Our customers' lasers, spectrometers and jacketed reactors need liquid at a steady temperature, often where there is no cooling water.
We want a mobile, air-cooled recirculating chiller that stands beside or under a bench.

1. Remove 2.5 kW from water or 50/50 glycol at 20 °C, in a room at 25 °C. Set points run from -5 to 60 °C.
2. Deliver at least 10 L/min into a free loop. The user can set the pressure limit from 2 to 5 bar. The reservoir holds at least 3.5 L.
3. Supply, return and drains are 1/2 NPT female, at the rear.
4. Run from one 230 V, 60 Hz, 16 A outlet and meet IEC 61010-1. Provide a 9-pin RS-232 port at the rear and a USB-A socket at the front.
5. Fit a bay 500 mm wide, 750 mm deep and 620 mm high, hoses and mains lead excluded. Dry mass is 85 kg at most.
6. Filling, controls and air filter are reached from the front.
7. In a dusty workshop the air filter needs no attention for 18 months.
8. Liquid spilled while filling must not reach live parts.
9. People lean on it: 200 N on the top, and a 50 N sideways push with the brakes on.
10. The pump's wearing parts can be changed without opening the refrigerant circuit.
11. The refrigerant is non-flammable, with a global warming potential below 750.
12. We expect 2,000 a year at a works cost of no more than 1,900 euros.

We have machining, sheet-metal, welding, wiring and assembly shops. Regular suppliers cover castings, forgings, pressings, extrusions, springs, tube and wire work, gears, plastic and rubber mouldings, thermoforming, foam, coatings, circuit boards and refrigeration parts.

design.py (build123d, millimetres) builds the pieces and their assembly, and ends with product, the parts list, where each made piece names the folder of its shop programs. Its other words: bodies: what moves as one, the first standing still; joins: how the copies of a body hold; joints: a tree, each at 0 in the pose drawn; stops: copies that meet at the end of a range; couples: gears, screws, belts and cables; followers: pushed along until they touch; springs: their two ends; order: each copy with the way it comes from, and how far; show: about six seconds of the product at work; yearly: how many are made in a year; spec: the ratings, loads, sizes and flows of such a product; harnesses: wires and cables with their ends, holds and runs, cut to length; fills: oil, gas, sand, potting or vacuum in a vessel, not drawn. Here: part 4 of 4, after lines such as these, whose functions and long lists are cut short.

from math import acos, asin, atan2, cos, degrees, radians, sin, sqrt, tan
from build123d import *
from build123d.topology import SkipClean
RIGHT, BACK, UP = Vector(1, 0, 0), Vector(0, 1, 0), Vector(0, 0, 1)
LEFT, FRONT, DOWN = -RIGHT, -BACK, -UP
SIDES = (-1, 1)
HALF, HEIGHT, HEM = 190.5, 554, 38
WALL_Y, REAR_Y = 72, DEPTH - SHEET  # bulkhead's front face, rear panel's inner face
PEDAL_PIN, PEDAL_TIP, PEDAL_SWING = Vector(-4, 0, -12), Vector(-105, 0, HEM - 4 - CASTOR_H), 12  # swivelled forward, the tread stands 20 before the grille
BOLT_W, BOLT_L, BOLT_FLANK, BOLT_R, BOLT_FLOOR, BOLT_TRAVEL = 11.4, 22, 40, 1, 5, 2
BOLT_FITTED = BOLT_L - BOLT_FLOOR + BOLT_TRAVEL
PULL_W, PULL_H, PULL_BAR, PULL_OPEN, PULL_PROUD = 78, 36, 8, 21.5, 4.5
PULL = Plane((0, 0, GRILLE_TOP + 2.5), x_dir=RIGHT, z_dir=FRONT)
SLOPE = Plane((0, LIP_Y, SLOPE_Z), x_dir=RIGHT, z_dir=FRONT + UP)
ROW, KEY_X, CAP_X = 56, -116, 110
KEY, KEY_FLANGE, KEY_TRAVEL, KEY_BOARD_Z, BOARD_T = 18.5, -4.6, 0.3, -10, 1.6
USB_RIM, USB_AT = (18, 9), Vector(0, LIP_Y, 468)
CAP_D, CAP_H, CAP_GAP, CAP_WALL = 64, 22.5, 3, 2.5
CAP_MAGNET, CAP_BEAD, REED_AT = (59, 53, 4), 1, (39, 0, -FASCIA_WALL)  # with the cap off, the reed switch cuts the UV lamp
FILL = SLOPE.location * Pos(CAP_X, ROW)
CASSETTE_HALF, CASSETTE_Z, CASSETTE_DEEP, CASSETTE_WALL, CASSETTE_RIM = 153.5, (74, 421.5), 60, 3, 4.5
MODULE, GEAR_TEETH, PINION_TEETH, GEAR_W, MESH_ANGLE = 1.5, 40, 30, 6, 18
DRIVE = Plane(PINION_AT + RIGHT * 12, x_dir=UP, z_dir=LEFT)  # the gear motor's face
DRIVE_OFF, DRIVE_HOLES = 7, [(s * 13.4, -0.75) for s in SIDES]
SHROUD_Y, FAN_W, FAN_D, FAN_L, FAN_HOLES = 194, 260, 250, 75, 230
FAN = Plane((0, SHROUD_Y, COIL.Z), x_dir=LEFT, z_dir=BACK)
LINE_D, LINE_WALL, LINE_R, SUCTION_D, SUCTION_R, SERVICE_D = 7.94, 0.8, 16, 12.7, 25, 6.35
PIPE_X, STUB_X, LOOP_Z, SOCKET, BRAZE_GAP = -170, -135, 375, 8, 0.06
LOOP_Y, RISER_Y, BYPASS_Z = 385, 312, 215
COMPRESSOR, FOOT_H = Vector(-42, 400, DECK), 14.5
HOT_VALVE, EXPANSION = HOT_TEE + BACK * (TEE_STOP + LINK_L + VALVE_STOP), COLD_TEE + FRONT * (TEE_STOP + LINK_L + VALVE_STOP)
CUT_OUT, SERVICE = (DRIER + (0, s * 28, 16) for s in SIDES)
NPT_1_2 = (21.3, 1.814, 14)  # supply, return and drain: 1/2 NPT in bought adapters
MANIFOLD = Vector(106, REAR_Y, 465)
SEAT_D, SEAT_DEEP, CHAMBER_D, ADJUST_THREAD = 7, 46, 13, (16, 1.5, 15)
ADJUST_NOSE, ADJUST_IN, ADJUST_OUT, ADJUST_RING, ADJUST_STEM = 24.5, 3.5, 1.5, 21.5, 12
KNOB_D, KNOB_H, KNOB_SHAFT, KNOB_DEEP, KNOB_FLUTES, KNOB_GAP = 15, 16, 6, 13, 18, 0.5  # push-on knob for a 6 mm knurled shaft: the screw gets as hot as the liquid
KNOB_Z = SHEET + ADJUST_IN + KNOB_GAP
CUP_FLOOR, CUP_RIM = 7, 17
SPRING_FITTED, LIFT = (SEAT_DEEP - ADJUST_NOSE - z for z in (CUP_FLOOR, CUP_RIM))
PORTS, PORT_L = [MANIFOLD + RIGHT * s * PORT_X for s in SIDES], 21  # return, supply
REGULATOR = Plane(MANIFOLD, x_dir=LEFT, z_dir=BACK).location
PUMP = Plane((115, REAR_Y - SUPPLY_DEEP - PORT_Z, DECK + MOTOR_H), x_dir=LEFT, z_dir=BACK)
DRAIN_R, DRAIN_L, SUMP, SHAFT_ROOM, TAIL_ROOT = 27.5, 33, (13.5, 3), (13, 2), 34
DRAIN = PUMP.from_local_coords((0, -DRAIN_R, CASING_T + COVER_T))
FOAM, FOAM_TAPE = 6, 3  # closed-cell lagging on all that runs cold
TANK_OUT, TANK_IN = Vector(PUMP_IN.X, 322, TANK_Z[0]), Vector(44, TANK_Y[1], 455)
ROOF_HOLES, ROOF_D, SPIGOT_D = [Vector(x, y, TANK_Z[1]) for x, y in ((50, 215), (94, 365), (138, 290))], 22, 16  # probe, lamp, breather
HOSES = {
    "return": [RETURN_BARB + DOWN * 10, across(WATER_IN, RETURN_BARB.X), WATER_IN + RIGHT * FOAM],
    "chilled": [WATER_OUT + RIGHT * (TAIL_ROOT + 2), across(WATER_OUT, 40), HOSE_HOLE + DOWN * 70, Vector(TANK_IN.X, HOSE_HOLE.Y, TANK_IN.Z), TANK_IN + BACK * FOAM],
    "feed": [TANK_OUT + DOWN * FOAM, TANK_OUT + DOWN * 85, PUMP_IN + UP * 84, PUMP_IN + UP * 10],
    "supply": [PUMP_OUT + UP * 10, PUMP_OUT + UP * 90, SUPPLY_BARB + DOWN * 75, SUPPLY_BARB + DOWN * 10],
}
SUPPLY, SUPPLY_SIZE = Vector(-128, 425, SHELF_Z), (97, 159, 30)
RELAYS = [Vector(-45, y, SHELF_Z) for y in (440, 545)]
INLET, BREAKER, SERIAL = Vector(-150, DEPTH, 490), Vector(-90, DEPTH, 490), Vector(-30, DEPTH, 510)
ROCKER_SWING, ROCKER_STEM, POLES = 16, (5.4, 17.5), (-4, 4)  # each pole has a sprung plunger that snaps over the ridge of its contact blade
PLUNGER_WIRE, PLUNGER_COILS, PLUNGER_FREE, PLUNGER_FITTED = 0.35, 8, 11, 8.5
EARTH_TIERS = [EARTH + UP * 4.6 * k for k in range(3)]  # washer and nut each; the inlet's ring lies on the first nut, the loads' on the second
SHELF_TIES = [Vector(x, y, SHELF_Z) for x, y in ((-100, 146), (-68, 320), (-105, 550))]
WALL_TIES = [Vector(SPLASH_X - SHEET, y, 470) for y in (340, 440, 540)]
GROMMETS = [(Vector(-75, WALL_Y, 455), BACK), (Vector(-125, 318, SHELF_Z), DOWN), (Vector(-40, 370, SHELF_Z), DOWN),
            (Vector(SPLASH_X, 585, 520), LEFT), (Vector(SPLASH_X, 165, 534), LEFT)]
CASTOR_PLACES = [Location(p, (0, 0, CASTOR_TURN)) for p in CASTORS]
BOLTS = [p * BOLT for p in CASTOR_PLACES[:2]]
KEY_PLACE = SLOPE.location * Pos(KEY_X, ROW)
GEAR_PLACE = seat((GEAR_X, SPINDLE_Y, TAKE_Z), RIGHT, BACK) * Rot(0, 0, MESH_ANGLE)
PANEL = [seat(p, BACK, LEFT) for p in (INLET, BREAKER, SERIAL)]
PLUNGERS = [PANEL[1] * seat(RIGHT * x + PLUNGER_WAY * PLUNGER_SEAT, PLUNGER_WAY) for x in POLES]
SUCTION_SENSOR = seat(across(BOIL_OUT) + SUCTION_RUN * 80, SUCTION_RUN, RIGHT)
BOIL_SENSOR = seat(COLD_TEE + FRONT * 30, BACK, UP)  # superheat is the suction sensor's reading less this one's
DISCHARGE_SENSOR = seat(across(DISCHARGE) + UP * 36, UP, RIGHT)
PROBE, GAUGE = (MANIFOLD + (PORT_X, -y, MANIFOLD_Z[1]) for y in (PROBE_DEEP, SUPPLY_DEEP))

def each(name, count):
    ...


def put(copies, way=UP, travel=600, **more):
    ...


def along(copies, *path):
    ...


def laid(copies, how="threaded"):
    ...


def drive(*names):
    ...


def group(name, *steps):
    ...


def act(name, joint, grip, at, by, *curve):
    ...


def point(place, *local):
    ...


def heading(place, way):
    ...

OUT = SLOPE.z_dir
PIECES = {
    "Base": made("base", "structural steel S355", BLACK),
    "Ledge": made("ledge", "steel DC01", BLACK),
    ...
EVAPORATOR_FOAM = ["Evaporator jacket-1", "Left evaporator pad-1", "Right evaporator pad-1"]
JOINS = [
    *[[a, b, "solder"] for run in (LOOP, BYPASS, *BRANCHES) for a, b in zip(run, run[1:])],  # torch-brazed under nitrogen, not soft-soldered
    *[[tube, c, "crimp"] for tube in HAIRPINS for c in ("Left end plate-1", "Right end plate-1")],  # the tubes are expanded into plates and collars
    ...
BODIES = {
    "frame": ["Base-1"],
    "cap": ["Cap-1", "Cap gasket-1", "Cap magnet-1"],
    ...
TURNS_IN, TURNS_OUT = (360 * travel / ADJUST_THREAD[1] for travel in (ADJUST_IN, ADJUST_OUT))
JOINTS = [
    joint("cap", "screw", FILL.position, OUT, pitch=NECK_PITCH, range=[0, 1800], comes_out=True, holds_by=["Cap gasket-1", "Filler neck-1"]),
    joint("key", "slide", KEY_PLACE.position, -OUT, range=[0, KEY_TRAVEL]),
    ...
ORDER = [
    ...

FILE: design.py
    group("tank", put("Tank-1"), put("Filler neck-1", OUT, 20), put("Spigot-1", BACK, 20), put(["Spigot-2", *each("Tank foot", 4)], DOWN, 20),
          put(["Level probe-1", "UV lamp-1", "Breather-1"], UP, 110), laid(["Tank jacket-1"], "wound"), put("Tank pad-1", LEFT, 20), put("Tank pad-2", RIGHT, 20)),
    group("shelf", put("Shelf-1"), put(each("Standoff", 4) + ["Earth stud-1"], DOWN, 20), put("Earth washer-1", UP, 20), put("Earth nut-1", UP, 20),
          put("Splash wall-1", UP, 50), *drive("Splash wall screw"), put("Splash seal-1", UP, 160), put(["Grommet-2", "Grommet-3"], UP, 50), put(["Grommet-4", "Grommet-5"], RIGHT, 20),
          put(["Power supply-1", "Relay-1", "Relay-2", "Control board-1"], UP, 50), *drive("Supply screw", "Relay screw", "Board screw"),
          put("@tank", UP, 190), *drive("Tank screw")),
    put("@shelf", BACK), *drive("Shelf front screw"),
    group("manifold", put("Manifold-1"), put("Poppet-1", BACK, 60), put("Regulator spring-1", BACK, 60),
          group("adjuster", put("Adjuster-1"), put("Adjuster O-ring-1", FRONT, 10)), put("@adjuster", BACK, 30),
          put("Gallery plug-1", LEFT, 20), put("Gallery plug-2", RIGHT, 20), put("Manifold boot-1", FRONT, 80), put(["Hose barb-3", "Hose barb-4"], DOWN, 20)),
    group("rear", put("Evaporator-1"), put("Evaporator bracket-1", LEFT, 40), put(each("Evaporator nut", 2), LEFT, 20),
          put("Rear panel-1", BACK, 40), put("@manifold", FRONT, 60), *drive("Evaporator screw", "Manifold screw")),
    along("@rear", UP * 30, BACK * 150), *drive("Rear screw", "Shelf rear screw"),
    put(each("Drain stub", 2) + each("Port adapter", 2), BACK, 60), put(each("Drain plug", 2), BACK, 20), put(["Temperature probe-1", "Pressure sensor-1"], UP, 150),
    put("Adjuster knob-1", BACK, 20), put("Pump hatch-1", BACK, 40), *drive("Hatch screw"),
    group("pipework", put("Tee-1"), put("Discharge line-1", UP, 20), put("Condenser line-1", DOWN, 20), put("Link tube-1", BACK, 20),
          put("Hot gas valve-1", BACK, 20), put("Hot gas line-1", BACK, 20), put("Tee-2", DOWN, 20), put("Evaporator line-1", BACK, 20),
          along("Link tube-2", FRONT * 20, LEFT * 30), along("Expansion valve-1", FRONT * 20, LEFT * 50), put("Valve line-1", DOWN, 20), put("Drier-1", FRONT, 20),
          put("Liquid line-1", FRONT, 20), along(["Pressure switch-1", "Access valve-1"], UP * 12, LEFT * 40)),
    put("@pipework", LEFT, 100), put(["Suction line-1", "Access valve-2"], LEFT, 100), laid(["Drier clip-1"], "opened"), *drive("Valve screw"),
    put(["Discharge sensor-1", "Suction sensor-1"], RIGHT, 20), put("Evaporator sensor-1", UP, 20),
    *[laid([c], "wound") for c in EVAPORATOR_FOAM + ["Inlet lagging-1"]], laid(["Suction lagging-1"], "opened"),
    group("drive", put("Drive bracket-1"), put(["Filter motor-1", "Filter motor shaft-1"], RIGHT, 80), *drive("Drive screw"), put("Pinion-1", LEFT, 20)),
    along("@drive", BACK * 13, UP * 45, BACK * 60, UP * 130), *drive("Drive bracket screw"),
    put("Grommet-1", FRONT, 20), put(["Mains inlet-1", "Serial socket-1"], BACK, 50),
    put(["Breaker-1", "Breaker rocker-1", *[f"Breaker {part}-{k}" for part in ("blade", "plunger", "spring") for k in (1, 2)]], BACK, 50),
    *[put(f"Earth {c}-{k}", UP, 20) for k in (2, 3) for c in ("washer", "nut")],
    laid([f"{n.title()} hose-1" for n in HOSES]), laid(each("Hose clamp", 8), "opened"), laid([f"{n.title()} lagging-1" for n in HOSES], "opened"),
    group("fascia", put("Fascia-1"), put(["Display-1", "Power key-1"], -OUT, 90), *drive("Screen screw"),
          group("key board", put("Key board-1"), put(["Key switch-1", "Key switch button-1"], OUT, 10)), put("@key board", -OUT, 90), *drive("Key board screw"),
          put("USB socket-1", FRONT, 30), put("Overlay-1", OUT, 10), put("Neck grommet-1", OUT, 10), put("Reed switch-1", -OUT, 90)),
    put("@fascia", OUT, 150), along(each("Fascia screw", 3), -OUT * 15, BACK * 45, UP * 60),
    along("Top-1", BACK * 12, UP * 80), *drive("Top screw"),
    put("Left side-1", LEFT, 40), put("Right side-1", RIGHT, 40), *drive("Left screw", "Right screw"), put(each("Pot magnet", 4), FRONT, 20),
    group("cassette", put("Cassette frame-1"), put(each("Cassette magnet", 2), BACK, 20), put("Tensioner-1", FRONT, 70), *drive("Tensioner screw"), put(each("Guide rod", 2), RIGHT, 320),
          group("roll", put("Spindle-2"), put("Filter roll-1", RIGHT, 310)), put(["Spindle-1"], FRONT, 60), put("@roll", FRONT, 60),
          put(["Spindle gear-1", "Spindle plug-3"], LEFT, 30), put(["Spindle plug-1", "Spindle plug-2"], RIGHT, 30),
          put("Gear pin-1", -heading(GEAR_PLACE, RIGHT), 60), laid(["Filter web-1"], "wound")),
    put("@cassette", FRONT, 90),
    group("grille", put("Grille-1"), put("Pull-1", FRONT, 20)), put("@grille", FRONT, 30),
    group("cap", put("Cap-1"), put(["Cap gasket-1", "Cap magnet-1"], -OUT, 30)), put("@cap", OUT, 30),
]


def end(on, by, at, out, row=RIGHT, **more):
    return {"on": on, "by": by, "at": at, "out": out, "row": row, **more}


def plugs(*references):
    return {r: {"board": "Control board-1", "ref": r} for r in references}


def tie(on, at, way=BACK):
    return {"tie": on, "at": at, "along": way}


def fork(at, way):
    return {"at": at, "along": way}


def leads(size, amps, start, to, *nets):
    """Wires between neighbouring pins of two ends, from the pins named; each net with its colour."""
    (a, first), (b, second) = start.split("."), to.split(".")
    return [[net.split()[0], f"{a}.{int(first) + k}", f"{b}.{int(second) + k}", f"{size} {net.split()[1]}", amps] for k, net in enumerate(nets)]


def harness(name, after, ends, holds, runs, *wires):
    return {"name": name, "after": after, "ends": ends, "holds": holds, "runs": runs, "wires": sum(wires, [])}


def contacts(k):
    """A relay's tabs: 1 and 2 from the breaker, 3 and 4 to the load."""
    tabs = {str(n): RELAYS[k] + (x, y, 30) for n, (x, y) in enumerate(((-7, 6), (7, 6), (-7, -6), (7, -6)), 1)}
    return end(f"Relay-{k + 1}", "spade 6.3", RELAYS[k] + UP * 30, UP, pins=tabs)


LIVE, SWITCHED, EARTHED = ("L brown", "N blue"), ("L1 brown", "N1 blue"), "PE green-yellow"
TERMINALS = SUPPLY + (0, SUPPLY_SIZE[1] / 2, 10)
HARNESSES = [
    harness("Inlet", "Breaker-1",
            {"inlet": end("Mains inlet-1", "spade 6.3", INLET + (0, -24, 5), FRONT, pitch=13), "line": end("Breaker-1", "spade 6.3", BREAKER + (0, -40, 8), FRONT, LEFT, pitch=11)},
            {}, [["inlet", 120, (-120, 555, 497), "line"]], leads("AWG12", 13.5, "inlet.1", "line.1", *LIVE)),
    harness("Earth", "Breaker-1",
            {"inlet": end("Mains inlet-1", "spade 6.3", INLET + (0, -24, -6), FRONT), "stud": end("Earth stud-1", "ring M4", EARTH_TIERS[0] + UP * 3.7, RIGHT, UP)},
            {}, [["inlet", 110, (-130, 580, 450), "stud"]], leads("AWG12", 0, "inlet.1", "stud.1", EARTHED)),
    harness("Mains", "Earth nut-2",
            {"load": end("Breaker-1", "spade 6.3", BREAKER + (0, -40, -8), FRONT, pitch=11), "k1": contacts(0), "k2": contacts(1),
             "supply": end("Power supply-1", "ferrule", TERMINALS + LEFT * 19, BACK, pitch=9.5), "stud": end("Earth stud-1", "ring M4", EARTH_TIERS[1] + UP * 3.7, FRONT, UP),
             "compressor": end("Compressor-1", "ferrule", COMPRESSOR + (85, -20, 220), UP, pitch=6), "pump": end("Pump motor-1", "ferrule", point(PUMP.location, 20, 100, -105), UP, pitch=6)},
            {"tie": tie("Shelf-1", SHELF_TIES[2] + UP * 8, RIGHT), "top": fork((-45, 492, 485), BACK), "low": fork((0, 385, 355), RIGHT)},
            [["load", 115, (-68, 540, 497), "top"], ["k2", 80, "top"], ["top", 80, "k1"], ["supply", 70, "tie"], ["stud", 70, "tie"], ["tie", 125, (-72, 530, 450), "top"],
             {"via": ["top", 260, (-40, 385, 470), GROMMETS[2][0], "low"], "cover": "braid"}, ["low", 85, "compressor"], {"via": ["low", 180, "pump"], "cover": "braid"}],
            leads("AWG12", 13.5, "load.1", "k1.1", *SWITCHED), leads("AWG14", 3.5, "k1.1", "k2.1", *SWITCHED), leads("AWG14", 1, "k2.1", "supply.1", *SWITCHED),
            leads("AWG14", 10, "k1.3", "compressor.1", "LC brown", "NC blue"), leads("AWG14", 2.5, "k2.3", "pump.1", "LP brown", "NP blue"),
            leads("AWG14", 0, "stud.1", "compressor.3", EARTHED), leads("AWG14", 0, "stud.1", "supply.3", EARTHED), leads("AWG14", 0, "stud.1", "pump.3", EARTHED)),
    harness("Power", "Control board-1",
            {**plugs("J1", "J2"), "supply": end("Power supply-1", "ferrule", TERMINALS + RIGHT * 19, BACK, pitch=9.5),
             **{f"k{k}": end(f"Relay-{k}", "spade 4.8", p + (0, 19 * s, 30), UP, pitch=14) for k, p, s in zip((1, 2), RELAYS, SIDES)}},
            {"tie": tie("Shelf-1", SHELF_TIES[1] + UP * 7), "near": fork((-72, 385, 408), BACK), "far": fork((-85, 500, 450), BACK)},
            [["J1", 70, "tie"], ["J2", 75, "tie"], ["tie", 66, "near"], ["near", 85, (-66, 412, 450), "k1"], ["near", 128, "far"], ["far", 60, "supply"], ["far", 90, "k2"]],
            leads("AWG18", 5.5, "J1.1", "supply.1", "VIN red", "GND black"), leads("AWG22", 0.1, "J2.1", "k1.1", "SAFE orange", "COMP white"),
            leads("AWG22", 0.1, "J2.3", "k2.1", "AUX red", "PUMP grey")),
    harness("Front", "Grommet-1",
            {**plugs("J3", "J5"), "key": {"board": "Key board-1", "ref": "J1"}, "display": end("Display-1", "JST XH 4", point(SLOPE.location, -28, ROW - 18, -14), -OUT),
             "motor": end("Filter motor-1", "solder", point(DRIVE.location, 10, DRIVE_OFF, -57.3), RIGHT, BACK, pitch=8)},
            {"tie": tie("Shelf-1", SHELF_TIES[0] + UP * 7), "face": fork(GROMMETS[0][0] + FRONT * 22, FRONT)},
            [["J3", 50, "tie"], ["J5", 65, "tie"], ["tie", 90, (-62, 108, 420), "motor"], ["tie", 120, GROMMETS[0][0], "face"], ["face", 90, "display"], ["face", 90, "key"]],
            leads("AWG26", 0.3, "J3.1", "display.1", "+5V red", "GND black", "LCD_TX yellow", "LCD_RX green"),
            leads("AWG26", 0.01, "J3.5", "key.1", "+5V red", "GND black", "KEY white", "AIR blue"), leads("AWG24", 0.2, "J5.1", "motor.1", "AUX red", "FILTER grey")),
    harness("USB", "USB socket-1",
            {"socket": end("USB socket-1", "lead", USB_AT + BACK * 18, BACK, pitch=1.5), "display": end("Display-1", "JST PH 4", point(SLOPE.location, 30, ROW - 18, -14), -OUT)},
            {}, [{"via": ["socket", 55, "display"], "cover": "twisted"}], leads("AWG28", 0.1, "socket.1", "display.1", "VBUS red", "D- white", "D+ green", "GND black")),
    harness("Tank", "@fascia",
            {**plugs("J4", "J6", "J12"), "level": end("Level probe-1", "lead", ROOF_HOLES[0] + (0, -8.5, 10), FRONT, pitch=1.5),
             "lamp": end("UV lamp-1", "JST XH 2", ROOF_HOLES[1] + (0, -9, 10), FRONT), "reed": end("Reed switch-1", "lead", point(FILL * Pos(REED_AT), -6, 3, -3), SLOPE.y_dir, pitch=1.5)},
            {"dry": fork(GROMMETS[4][0] + LEFT * 16, RIGHT), "wet": fork(GROMMETS[4][0] + RIGHT * 18, RIGHT),
             "tape": {"by": "tape", "on": "Tank jacket-1", "at": ROOF_HOLES[1] + (0, -115, FOAM + 1.6), "along": BACK}},
            [["J4", 135, "dry"], ["J6", 145, "dry"], ["J12", 135, "dry"], ["dry", 36, GROMMETS[4][0], "wet"], ["wet", 62, "level"], ["wet", 130, "tape", 105, "lamp"],
             ["wet", 185, (95, 120, 515), (122, 92, 520), "reed"]],
            leads("AWG24", 0.15, "J4.1", "lamp.1", "LID red", "UV violet"), leads("AWG24", 0.15, "J12.1", "reed.1", "AUX red", "LID orange"),
            leads("AWG24", 0.01, "J6.1", "level.1", "+5V red", "GND black", "LEVEL white")),
    harness("Cooling", "Breaker-1",
            {**plugs("J7", "J8", "J9"), "fan": end("Fan-1", "lead", point(FAN.location, 85, 85, FAN_L), BACK, pitch=2),
             "switch": end("Pressure switch-1", "lead", CUT_OUT + UP * 56, UP, pitch=2), "gas": end("Hot gas valve-1", "lead", HOT_VALVE + UP * 54, UP, pitch=2),
             "valve": end("Expansion valve-1", "lead", EXPANSION + (15, 0, 33), RIGHT, BACK, pitch=1.5),
             "hot": end("Discharge sensor-1", "lead", point(DISCHARGE_SENSOR, LINE_D / 2 + 3, 0, 10), UP, BACK, pitch=1.5),
             "cold": end("Suction sensor-1", "lead", point(SUCTION_SENSOR, SUCTION_D / 2 + 5.8, 0, 0), RIGHT, BACK, pitch=1.5),
             "boil": end("Evaporator sensor-1", "lead", point(BOIL_SENSOR, LINE_D / 2 + 5.8, 0, 0), UP, BACK, pitch=1.5)},
            {"above": fork(GROMMETS[1][0] + UP * 22, DOWN), "below": fork(GROMMETS[1][0] + DOWN * 25, DOWN),
             "aft": tie("Suction lagging-1", (PIPE_X + 15.5, LOOP_Y, 300), DOWN), "guard": tie("Fan-1", point(FAN.location, 104, 52, FAN_L + 2), DOWN)},
            [["J7", 60, "above"], ["J8", 50, "above"], ["J9", 55, "above"], ["above", 50, GROMMETS[1][0], "below"], ["below", 90, "fan"], ["below", 75, "hot"],
             ["below", 110, "guard", 125, "gas"], ["below", 125, "aft"], ["aft", 155, (-150, 372, 250), (-154, 342, 212), "switch"],
             ["aft", 150, (-138, 415, 225), "valve"], ["aft", 195, (-144, 445, 222), "boil"], ["aft", 145, (-142, 420, 345), "cold"]],
            leads("AWG18", 4.4, "J7.1", "fan.1", "+24V red", "GND black"), leads("AWG22", 0.01, "J7.3", "fan.3", "FAN blue"), leads("AWG24", 0.35, "J8.6", "gas.1", "GAS grey", "AUX red"),
            leads("AWG24", 0.2, "J8.1", "valve.1", "AUX red", "D blue", "C yellow", "B orange", "A white"), leads("AWG24", 0.1, "J9.1", "switch.1", "AUX red", "SAFE orange"),
            leads("AWG26", 0.01, "J9.3", "hot.1", "HOT_T white", "GND black"), leads("AWG26", 0.01, "J9.5", "cold.1", "COLD_T blue", "GND black"),
            leads("AWG26", 0.01, "J9.7", "boil.1", "BOIL_T green", "GND black")),
    harness("Rear", "Breaker-1",
            {**plugs("J10"), "serial": end("Serial socket-1", "solder", SERIAL + FRONT * 14, FRONT, pins={str(n): SERIAL + (2.77 * (3 - n), -14, 1.4) for n in (2, 3, 5)}),
             "gauge": end("Pressure sensor-1", "JST XH 3", GAUGE + UP * 42, UP), "probe": end("Temperature probe-1", "JST XH 2", PROBE + UP * 20, UP)},
            {**{f"t{k}": tie("Splash wall-1", p + LEFT * 6.5) for k, p in enumerate(WALL_TIES, 1)}, "wet": fork((95, 592, 535), RIGHT)},
            [["J10", 120, "t1", 103, "t2", 103, "t3"], ["t3", 112, "serial"], ["t3", 185, (-16, 575, 505), GROMMETS[3][0], "wet"], ["wet", 70, "gauge"], ["wet", 80, "probe"]],
            leads("AWG26", 0.01, "J10.1", "gauge.1", "+5V red", "GND black", "PRESSURE yellow"), leads("AWG26", 0.01, "J10.4", "probe.1", "FLUID_T white", "GND black"),
            leads("AWG26", 0.01, "J10.6", "serial.2", "TXD green", "RXD blue"), leads("AWG26", 0.01, "J10.8", "serial.5", "GND black")),  # TIA-574, as a DCE
]

CAP_RIM, CAP_SEAL = point(FILL, CAP_D / 2, 0, CAP_H / 2), [["Cap gasket-1", "Filler neck-1"]]
SPEC = {
    "size": [2 * HALF, 660, HEIGHT], "grams": 69000, "volts": 230, "watts": 2100, "bar": 6.2, "range_c": [-10, 70], "meets": ["water"],
    "wetted": ["Tank-1", "Filler neck-1", "Cap-1", "Evaporator-1", "Pump casing-1", "Pump cover-1", "Impeller-1", "Manifold-1", "Poppet-1", "Feed hose-1",
               "Cap gasket-1", "Spigot-1", "Level probe-1", "UV lamp-1", "Hose barb-1", "Pump motor shaft-1", "Seal cup-1", "Seal seat-1", "Seal head-1", "Cover O-ring-1",
               "Drain stub-1", "Drain plug-1", "Port adapter-1", "Regulator spring-1", "Adjuster-1", "Adjuster O-ring-1", "Temperature probe-1", "Pressure sensor-1"],
    "mates": [["Port adapter-1", "1/2 NPT"], ["Port adapter-2", "1/2 NPT"], ["Drain stub-1", "1/2 NPT"]],
    "flows": [{"of": "water", "in": PORTS[0] + BACK * 4, "out": TANK_IN + FRONT * 15, "bore": 9},
              {"of": "water", "in": TANK_OUT + UP * 15, "out": PORTS[1] + BACK * 4, "bore": 2}],
    "loads": [{"in": c, "bar": 6.2} for c in ("Pump casing-1", "Manifold-1", "Supply hose-1")] + [{"in": c, "bar": 20} for c in ("Hairpin-1", "Discharge line-1")],
    "work": [{"drive": "advance", "by": "motor", "out": "take-up", "travel": 270, "newtons": 100, "rated": 700}],
    "acts": [
        act("lock castor", "brake 1", "Castor pedal-1", point(CASTOR_PLACES[0], PEDAL_TIP + (8, 0, 1.8)),
            ["Castor latch spring-1", ["Castor latch bolt-1", "Castor pedal-1"]], (0, 40), (1.8, 45), (4, 19), (7, 0), (10, -20), (11.8, -20), (PEDAL_SWING, 30)),
        act("screw cap open", "cap", "Cap-1", CAP_RIM, CAP_SEAL, (0, 1000), (22, 40), (1800, 10)),
        act("screw cap close", "cap", "Cap-1", CAP_RIM, CAP_SEAL, (1800, 10), (22, 40), (0, 1500)),
        act("close breaker", "breaker", "Breaker rocker-1", point(PANEL[1], 0, -9, 6.1),
            each("Breaker spring", 2), (0, 6.2), (4.6, 6.3), (9, 0.2), (12, -2.8), (15.8, -3), (ROCKER_SWING, 3)),
        act("key press", "key", "Power key-1", KEY_PLACE.position, ["bought switch dome"], (0, 0.8), (0.18, 3.3), (0.24, 2.4), (KEY_TRAVEL, 4)),  # through the film
        act("set pressure", "pressure", "Adjuster knob-1", point(REGULATOR, 0, KNOB_D / 2, KNOB_Z + KNOB_H / 2), ["Regulator spring-1", ["Adjuster O-ring-1", "Manifold-1"]], (0, 50), (TURNS_IN, 80)),
        act("pull grille off", "grille", "Pull-1", point(PULL.location, 0, -PULL_OPEN - 6, PULL_PROUD), each("Pot magnet", 4), (0, 35), (2, 5), (6, 0.5), (120, 0.5)),
        act("pull cassette out", "cassette", "Cassette frame-1", (80, WALL_Y - CASSETTE_DEEP + 4, CASSETTE_Z[1] + 0.9), each("Cassette magnet", 2), (0, 55), (2, 12), (6, 2), (90, 2)),
        act("undo drain plug", "drain 1", "Drain plug-1", DRAIN + (-NPT_1_2[0] / 3, DRAIN_L + 9, 0), ["thread sealant"], (0, 5000), (360, 500), (2340, 20)),  # with a spanner
    ],
}

product = {
    "name": "Recirculating chiller 2.9 kW",
    "yearly": 2000,
    "pieces": PIECES,
    "bodies": BODIES,
    "joins": JOINS,
    "joints": JOINTS,
    "stops": [{"joint": "key", "at": 0, "between": ["Power key-1", "Overlay-1"]},
              {"joint": "switch", "at": KEY_TRAVEL, "between": ["Key switch button-1", "Key switch-1"]},
              {"joint": "grille", "at": 0, "between": ["Grille-1", "Pot magnet-2"]},
              {"joint": "cassette", "at": 0, "between": ["Cassette frame-1", "Bulkhead-1"]},
              {"joint": "pressure", "at": TURNS_IN, "between": ["Adjuster-1", "Manifold-1"]},
              {"joint": "pressure", "at": -TURNS_OUT, "between": ["Adjuster-1", "Rear panel-1"]},
              {"joint": "bypass", "at": 0, "between": ["Poppet-1", "Manifold-1"]},
              {"joint": "bypass", "at": LIFT, "between": ["Poppet-1", "Adjuster-1"]},
              *[{"joint": f"brake {k}", "at": PEDAL_SWING, "between": [f"Castor pedal-{k}", f"Castor wheel-{k}"]} for k in (1, 2)],
              *[{"joint": f"brake {k}", "at": 0, "between": [f"Castor pedal-{k}", f"Castor latch case-{k}"]} for k in (1, 2)],
              *[{"joint": f"latch {k}", "at": BOLT_TRAVEL, "between": [f"Castor latch bolt-{k}", f"Castor latch case-{k}"]} for k in (1, 2)],
              *[{"joint": "breaker", "at": angle, "between": ["Breaker rocker-1", "Breaker-1"]} for angle in (0, ROCKER_SWING)]],
    "followers": [{"joint": "switch", "between": ["Key switch button-1", "Power key-1"], "toward": -1},
                  *[{"joint": f"latch {k}", "between": [f"Castor latch bolt-{k}", f"Castor pedal-{k}"], "toward": -1} for k in (1, 2)],
                  *[{"joint": f"plunger {k}", "between": [f"Breaker plunger-{k}", f"Breaker blade-{k}"], "toward": -1} for k in (1, 2)]],
    "couples": [{"follows": "take-up", "drive": "advance", "ratio": -PINION_TEETH / GEAR_TEETH, "between": ["Spindle gear-1", "Pinion-1"]},
                # the web is no loop: its end is taped to the upper spindle, and the ratio changes as it winds over
                {"follows": "roll", "drive": "take-up", "between": ["Filter roll-1", "Spindle-1"], "belt": "Filter web-1"}],
    "springs": [{"copy": "Regulator spring-1", "from": ["bypass", MANIFOLD + FRONT * (SEAT_DEEP - CUP_FLOOR)], "to": ["pressure", MANIFOLD + FRONT * ADJUST_NOSE]},
                *[{"copy": f"Castor latch spring-{k}", "from": [f"latch {k}", point(p, 0, 0, BOLT_FLOOR)], "to": [f"swivel {k}", point(p, 0, 0, BOLT_FLOOR + BOLT_FITTED)]}
                  for k, p in enumerate(BOLTS, 1)],
                *[{"copy": f"Breaker spring-{k}", "from": ["breaker", point(p, 0, 0, -PLUNGER_FITTED)], "to": [f"plunger {k}", p.position]} for k, p in enumerate(PLUNGERS, 1)]],
    "fills": [{"in": "Tank-1", "of": "water", "litres": 3.8}, {"in": "Compressor-1", "of": "refrigerant R513A", "litres": 0.32}],  # a charge of 367 g, as liquid
    "harnesses": HARNESSES,
    "spec": SPEC,
    "order": ORDER,
    "show": [{"move": {"cap": 1800}, "seconds": 1}, {"move": {"cap": 0}, "seconds": 0.8}, {"move": {"key": KEY_TRAVEL}, "seconds": 0.3},
             {"light": True, "move": {"key": 0}, "seconds": 0.3}, {"move": {"grille": 120}, "seconds": 0.8},
             {"move": {"advance": 720, "fan": 2160, "pump": 2880}, "seconds": 2.2, "steady": True}, {"move": {"grille": 0}, "seconds": 0.8}],
}
